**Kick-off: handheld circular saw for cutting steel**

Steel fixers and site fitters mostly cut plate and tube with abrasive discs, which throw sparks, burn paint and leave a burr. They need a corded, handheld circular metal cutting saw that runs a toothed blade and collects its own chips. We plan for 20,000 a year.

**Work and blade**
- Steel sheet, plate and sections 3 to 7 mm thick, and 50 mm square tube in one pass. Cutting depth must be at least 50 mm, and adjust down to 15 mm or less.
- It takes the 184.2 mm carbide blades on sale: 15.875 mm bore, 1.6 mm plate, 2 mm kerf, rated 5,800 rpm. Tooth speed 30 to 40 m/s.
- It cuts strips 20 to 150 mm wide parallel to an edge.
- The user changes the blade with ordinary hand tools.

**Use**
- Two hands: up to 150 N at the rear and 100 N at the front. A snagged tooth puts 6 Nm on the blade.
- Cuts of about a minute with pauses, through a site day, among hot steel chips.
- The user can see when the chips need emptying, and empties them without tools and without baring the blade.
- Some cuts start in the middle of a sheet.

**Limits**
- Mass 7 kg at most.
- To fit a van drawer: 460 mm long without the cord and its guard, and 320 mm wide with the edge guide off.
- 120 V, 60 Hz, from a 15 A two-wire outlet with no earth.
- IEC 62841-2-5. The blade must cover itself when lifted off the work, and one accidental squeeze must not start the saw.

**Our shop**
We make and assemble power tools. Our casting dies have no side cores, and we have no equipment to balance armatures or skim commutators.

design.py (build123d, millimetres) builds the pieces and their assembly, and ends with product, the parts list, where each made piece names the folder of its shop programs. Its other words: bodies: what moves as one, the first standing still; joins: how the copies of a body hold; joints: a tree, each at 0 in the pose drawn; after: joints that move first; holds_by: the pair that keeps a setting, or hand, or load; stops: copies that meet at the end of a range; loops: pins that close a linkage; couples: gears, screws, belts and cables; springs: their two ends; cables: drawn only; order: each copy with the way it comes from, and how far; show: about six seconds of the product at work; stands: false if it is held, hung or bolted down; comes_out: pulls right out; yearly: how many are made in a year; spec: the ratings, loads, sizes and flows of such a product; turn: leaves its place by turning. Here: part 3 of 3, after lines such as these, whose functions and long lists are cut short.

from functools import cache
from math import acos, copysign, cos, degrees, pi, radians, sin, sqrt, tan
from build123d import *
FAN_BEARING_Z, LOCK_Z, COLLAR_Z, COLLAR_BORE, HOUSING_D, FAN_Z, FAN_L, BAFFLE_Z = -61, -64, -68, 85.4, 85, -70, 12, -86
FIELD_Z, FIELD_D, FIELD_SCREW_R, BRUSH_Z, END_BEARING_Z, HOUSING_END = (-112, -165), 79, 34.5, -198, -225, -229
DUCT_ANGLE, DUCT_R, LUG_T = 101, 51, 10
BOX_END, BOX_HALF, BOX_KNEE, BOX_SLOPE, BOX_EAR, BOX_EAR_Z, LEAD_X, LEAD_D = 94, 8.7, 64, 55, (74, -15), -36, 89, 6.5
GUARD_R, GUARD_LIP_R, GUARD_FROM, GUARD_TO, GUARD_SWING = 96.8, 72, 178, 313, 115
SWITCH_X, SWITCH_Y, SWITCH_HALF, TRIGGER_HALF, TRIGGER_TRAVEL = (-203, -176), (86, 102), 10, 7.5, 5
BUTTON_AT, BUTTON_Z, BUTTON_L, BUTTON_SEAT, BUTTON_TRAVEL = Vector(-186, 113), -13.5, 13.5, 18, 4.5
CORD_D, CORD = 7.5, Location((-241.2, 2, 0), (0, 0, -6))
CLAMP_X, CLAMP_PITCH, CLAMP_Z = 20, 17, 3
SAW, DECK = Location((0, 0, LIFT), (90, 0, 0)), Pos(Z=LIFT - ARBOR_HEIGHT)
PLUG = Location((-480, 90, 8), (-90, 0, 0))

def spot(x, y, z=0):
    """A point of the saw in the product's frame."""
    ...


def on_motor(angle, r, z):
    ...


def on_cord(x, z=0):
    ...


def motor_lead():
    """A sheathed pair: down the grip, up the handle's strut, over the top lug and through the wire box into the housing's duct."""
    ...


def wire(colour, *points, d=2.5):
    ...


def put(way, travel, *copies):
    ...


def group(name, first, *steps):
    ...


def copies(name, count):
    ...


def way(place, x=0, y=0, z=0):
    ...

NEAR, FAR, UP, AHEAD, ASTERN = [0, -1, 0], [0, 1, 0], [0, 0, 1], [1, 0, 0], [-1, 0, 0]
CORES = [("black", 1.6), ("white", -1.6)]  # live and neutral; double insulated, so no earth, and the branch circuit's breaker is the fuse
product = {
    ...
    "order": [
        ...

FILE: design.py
        put(NEAR, 40, "Inner cover-1"), put(NEAR, 40, *copies("Cover washer", 3)), put(NEAR, 40, *copies("Cover screw", 3)), {"put": ["@lid"], "path": [[0, -30, 0], [0, 0, 5], [0, -30, 0]]},
        group("knob", "Knob bolt-1", put(NEAR, 30, "Cover knob-1")), put(NEAR, 40, "@knob"),
        group("side handle", "Side handle bolt-1", put(FAR, 30, "Side handle-1")), put(FAR, 30, "@side handle"),
        group("guide", "Fence-1", put(NEAR, 30, *copies("Guide arm", 2))), put(NEAR, 220, "@guide"), put(UP, 30, *copies("Thumb spring", 2)),
        *[step for k in (1, 2) for step in (group(f"thumb screw {k}", f"Thumb bolt-{k}", put(UP, 30, f"Thumb knob-{k}")), put(UP, 40, f"@thumb screw {k}"))], put(UP, 20, "Plug-1")],

    "cables": [
        {"d": CORD_D, "finish": "black rubber", "through": [["base", list((PLUG * Pos(Z=-40)).position), NEAR], ["saw", spot(-375, 14), AHEAD],
                                                            *[["saw", on_cord(x), way(SAW * CORD, x=1)] for x in (-77, 0, CLAMP_X + 6)]]},
        *[wire(colour, on_cord(CLAMP_X + 6, z), spot(-208, 10, z), spot(-220, 32, z), spot(-218, 60, z), spot(-197, 78, z), spot(-195, SWITCH_Y[0], z)) for colour, z in CORES],
        *[wire(colour, spot(-186, SWITCH_Y[0], z), motor_lead()[0]) for colour, z in CORES], wire("grey", *motor_lead(), d=LEAD_D),
        wire("black", motor_lead()[-1], on_motor(DUCT_ANGLE, 42, BAFFLE_Z - 6), on_motor(140, 31, FIELD_Z[0] + 15)),
        wire("white", motor_lead()[-1], on_motor(DUCT_ANGLE, 42, BAFFLE_Z - 6), on_motor(90, 31, BAFFLE_Z - 6), on_motor(40, 31, FIELD_Z[0] + 15)),
        *[wire("red", on_motor(a, 29, FIELD_Z[1] - 15), on_motor(a, 23, FIELD_Z[1] - 19), on_motor(a, 21, BRUSH_Z + 9)) for a in (0, 180)]],
    "spec": {"volts": 120, "watts": 1200, "grams": 6500, "loads": [{"joint": "blade", "newton_metres": 6}, {"on": "Side handle-1", "newtons": 100, "way": AHEAD},
             {"on": "Right handle-1", "newtons": 150, "way": AHEAD}, {"joint": "guard lever", "newtons": 50}, {"joint": "depth lever", "newtons": 100}]},
    "show": [
        {"move": {"depth lever": 45}, "seconds": 0.4}, {"move": {"depth": 14}, "seconds": 0.8}, {"move": {"depth": 0}, "seconds": 0.7}, {"move": {"depth lever": 0}, "seconds": 0.3},
        {"move": {"safety button": BUTTON_TRAVEL}, "seconds": 0.3}, {"move": {"trigger": TRIGGER_TRAVEL}, "seconds": 0.3},
        {"move": {"motor": 3060, "guard": GUARD_SWING}, "seconds": 1.6, "steady": True}, {"move": {"motor": 6120, "guard": 0}, "seconds": 1.6, "steady": True},
        {"move": {"trigger": 0}, "seconds": 0.2}, {"move": {"safety button": 0}, "seconds": 0.2}],
}
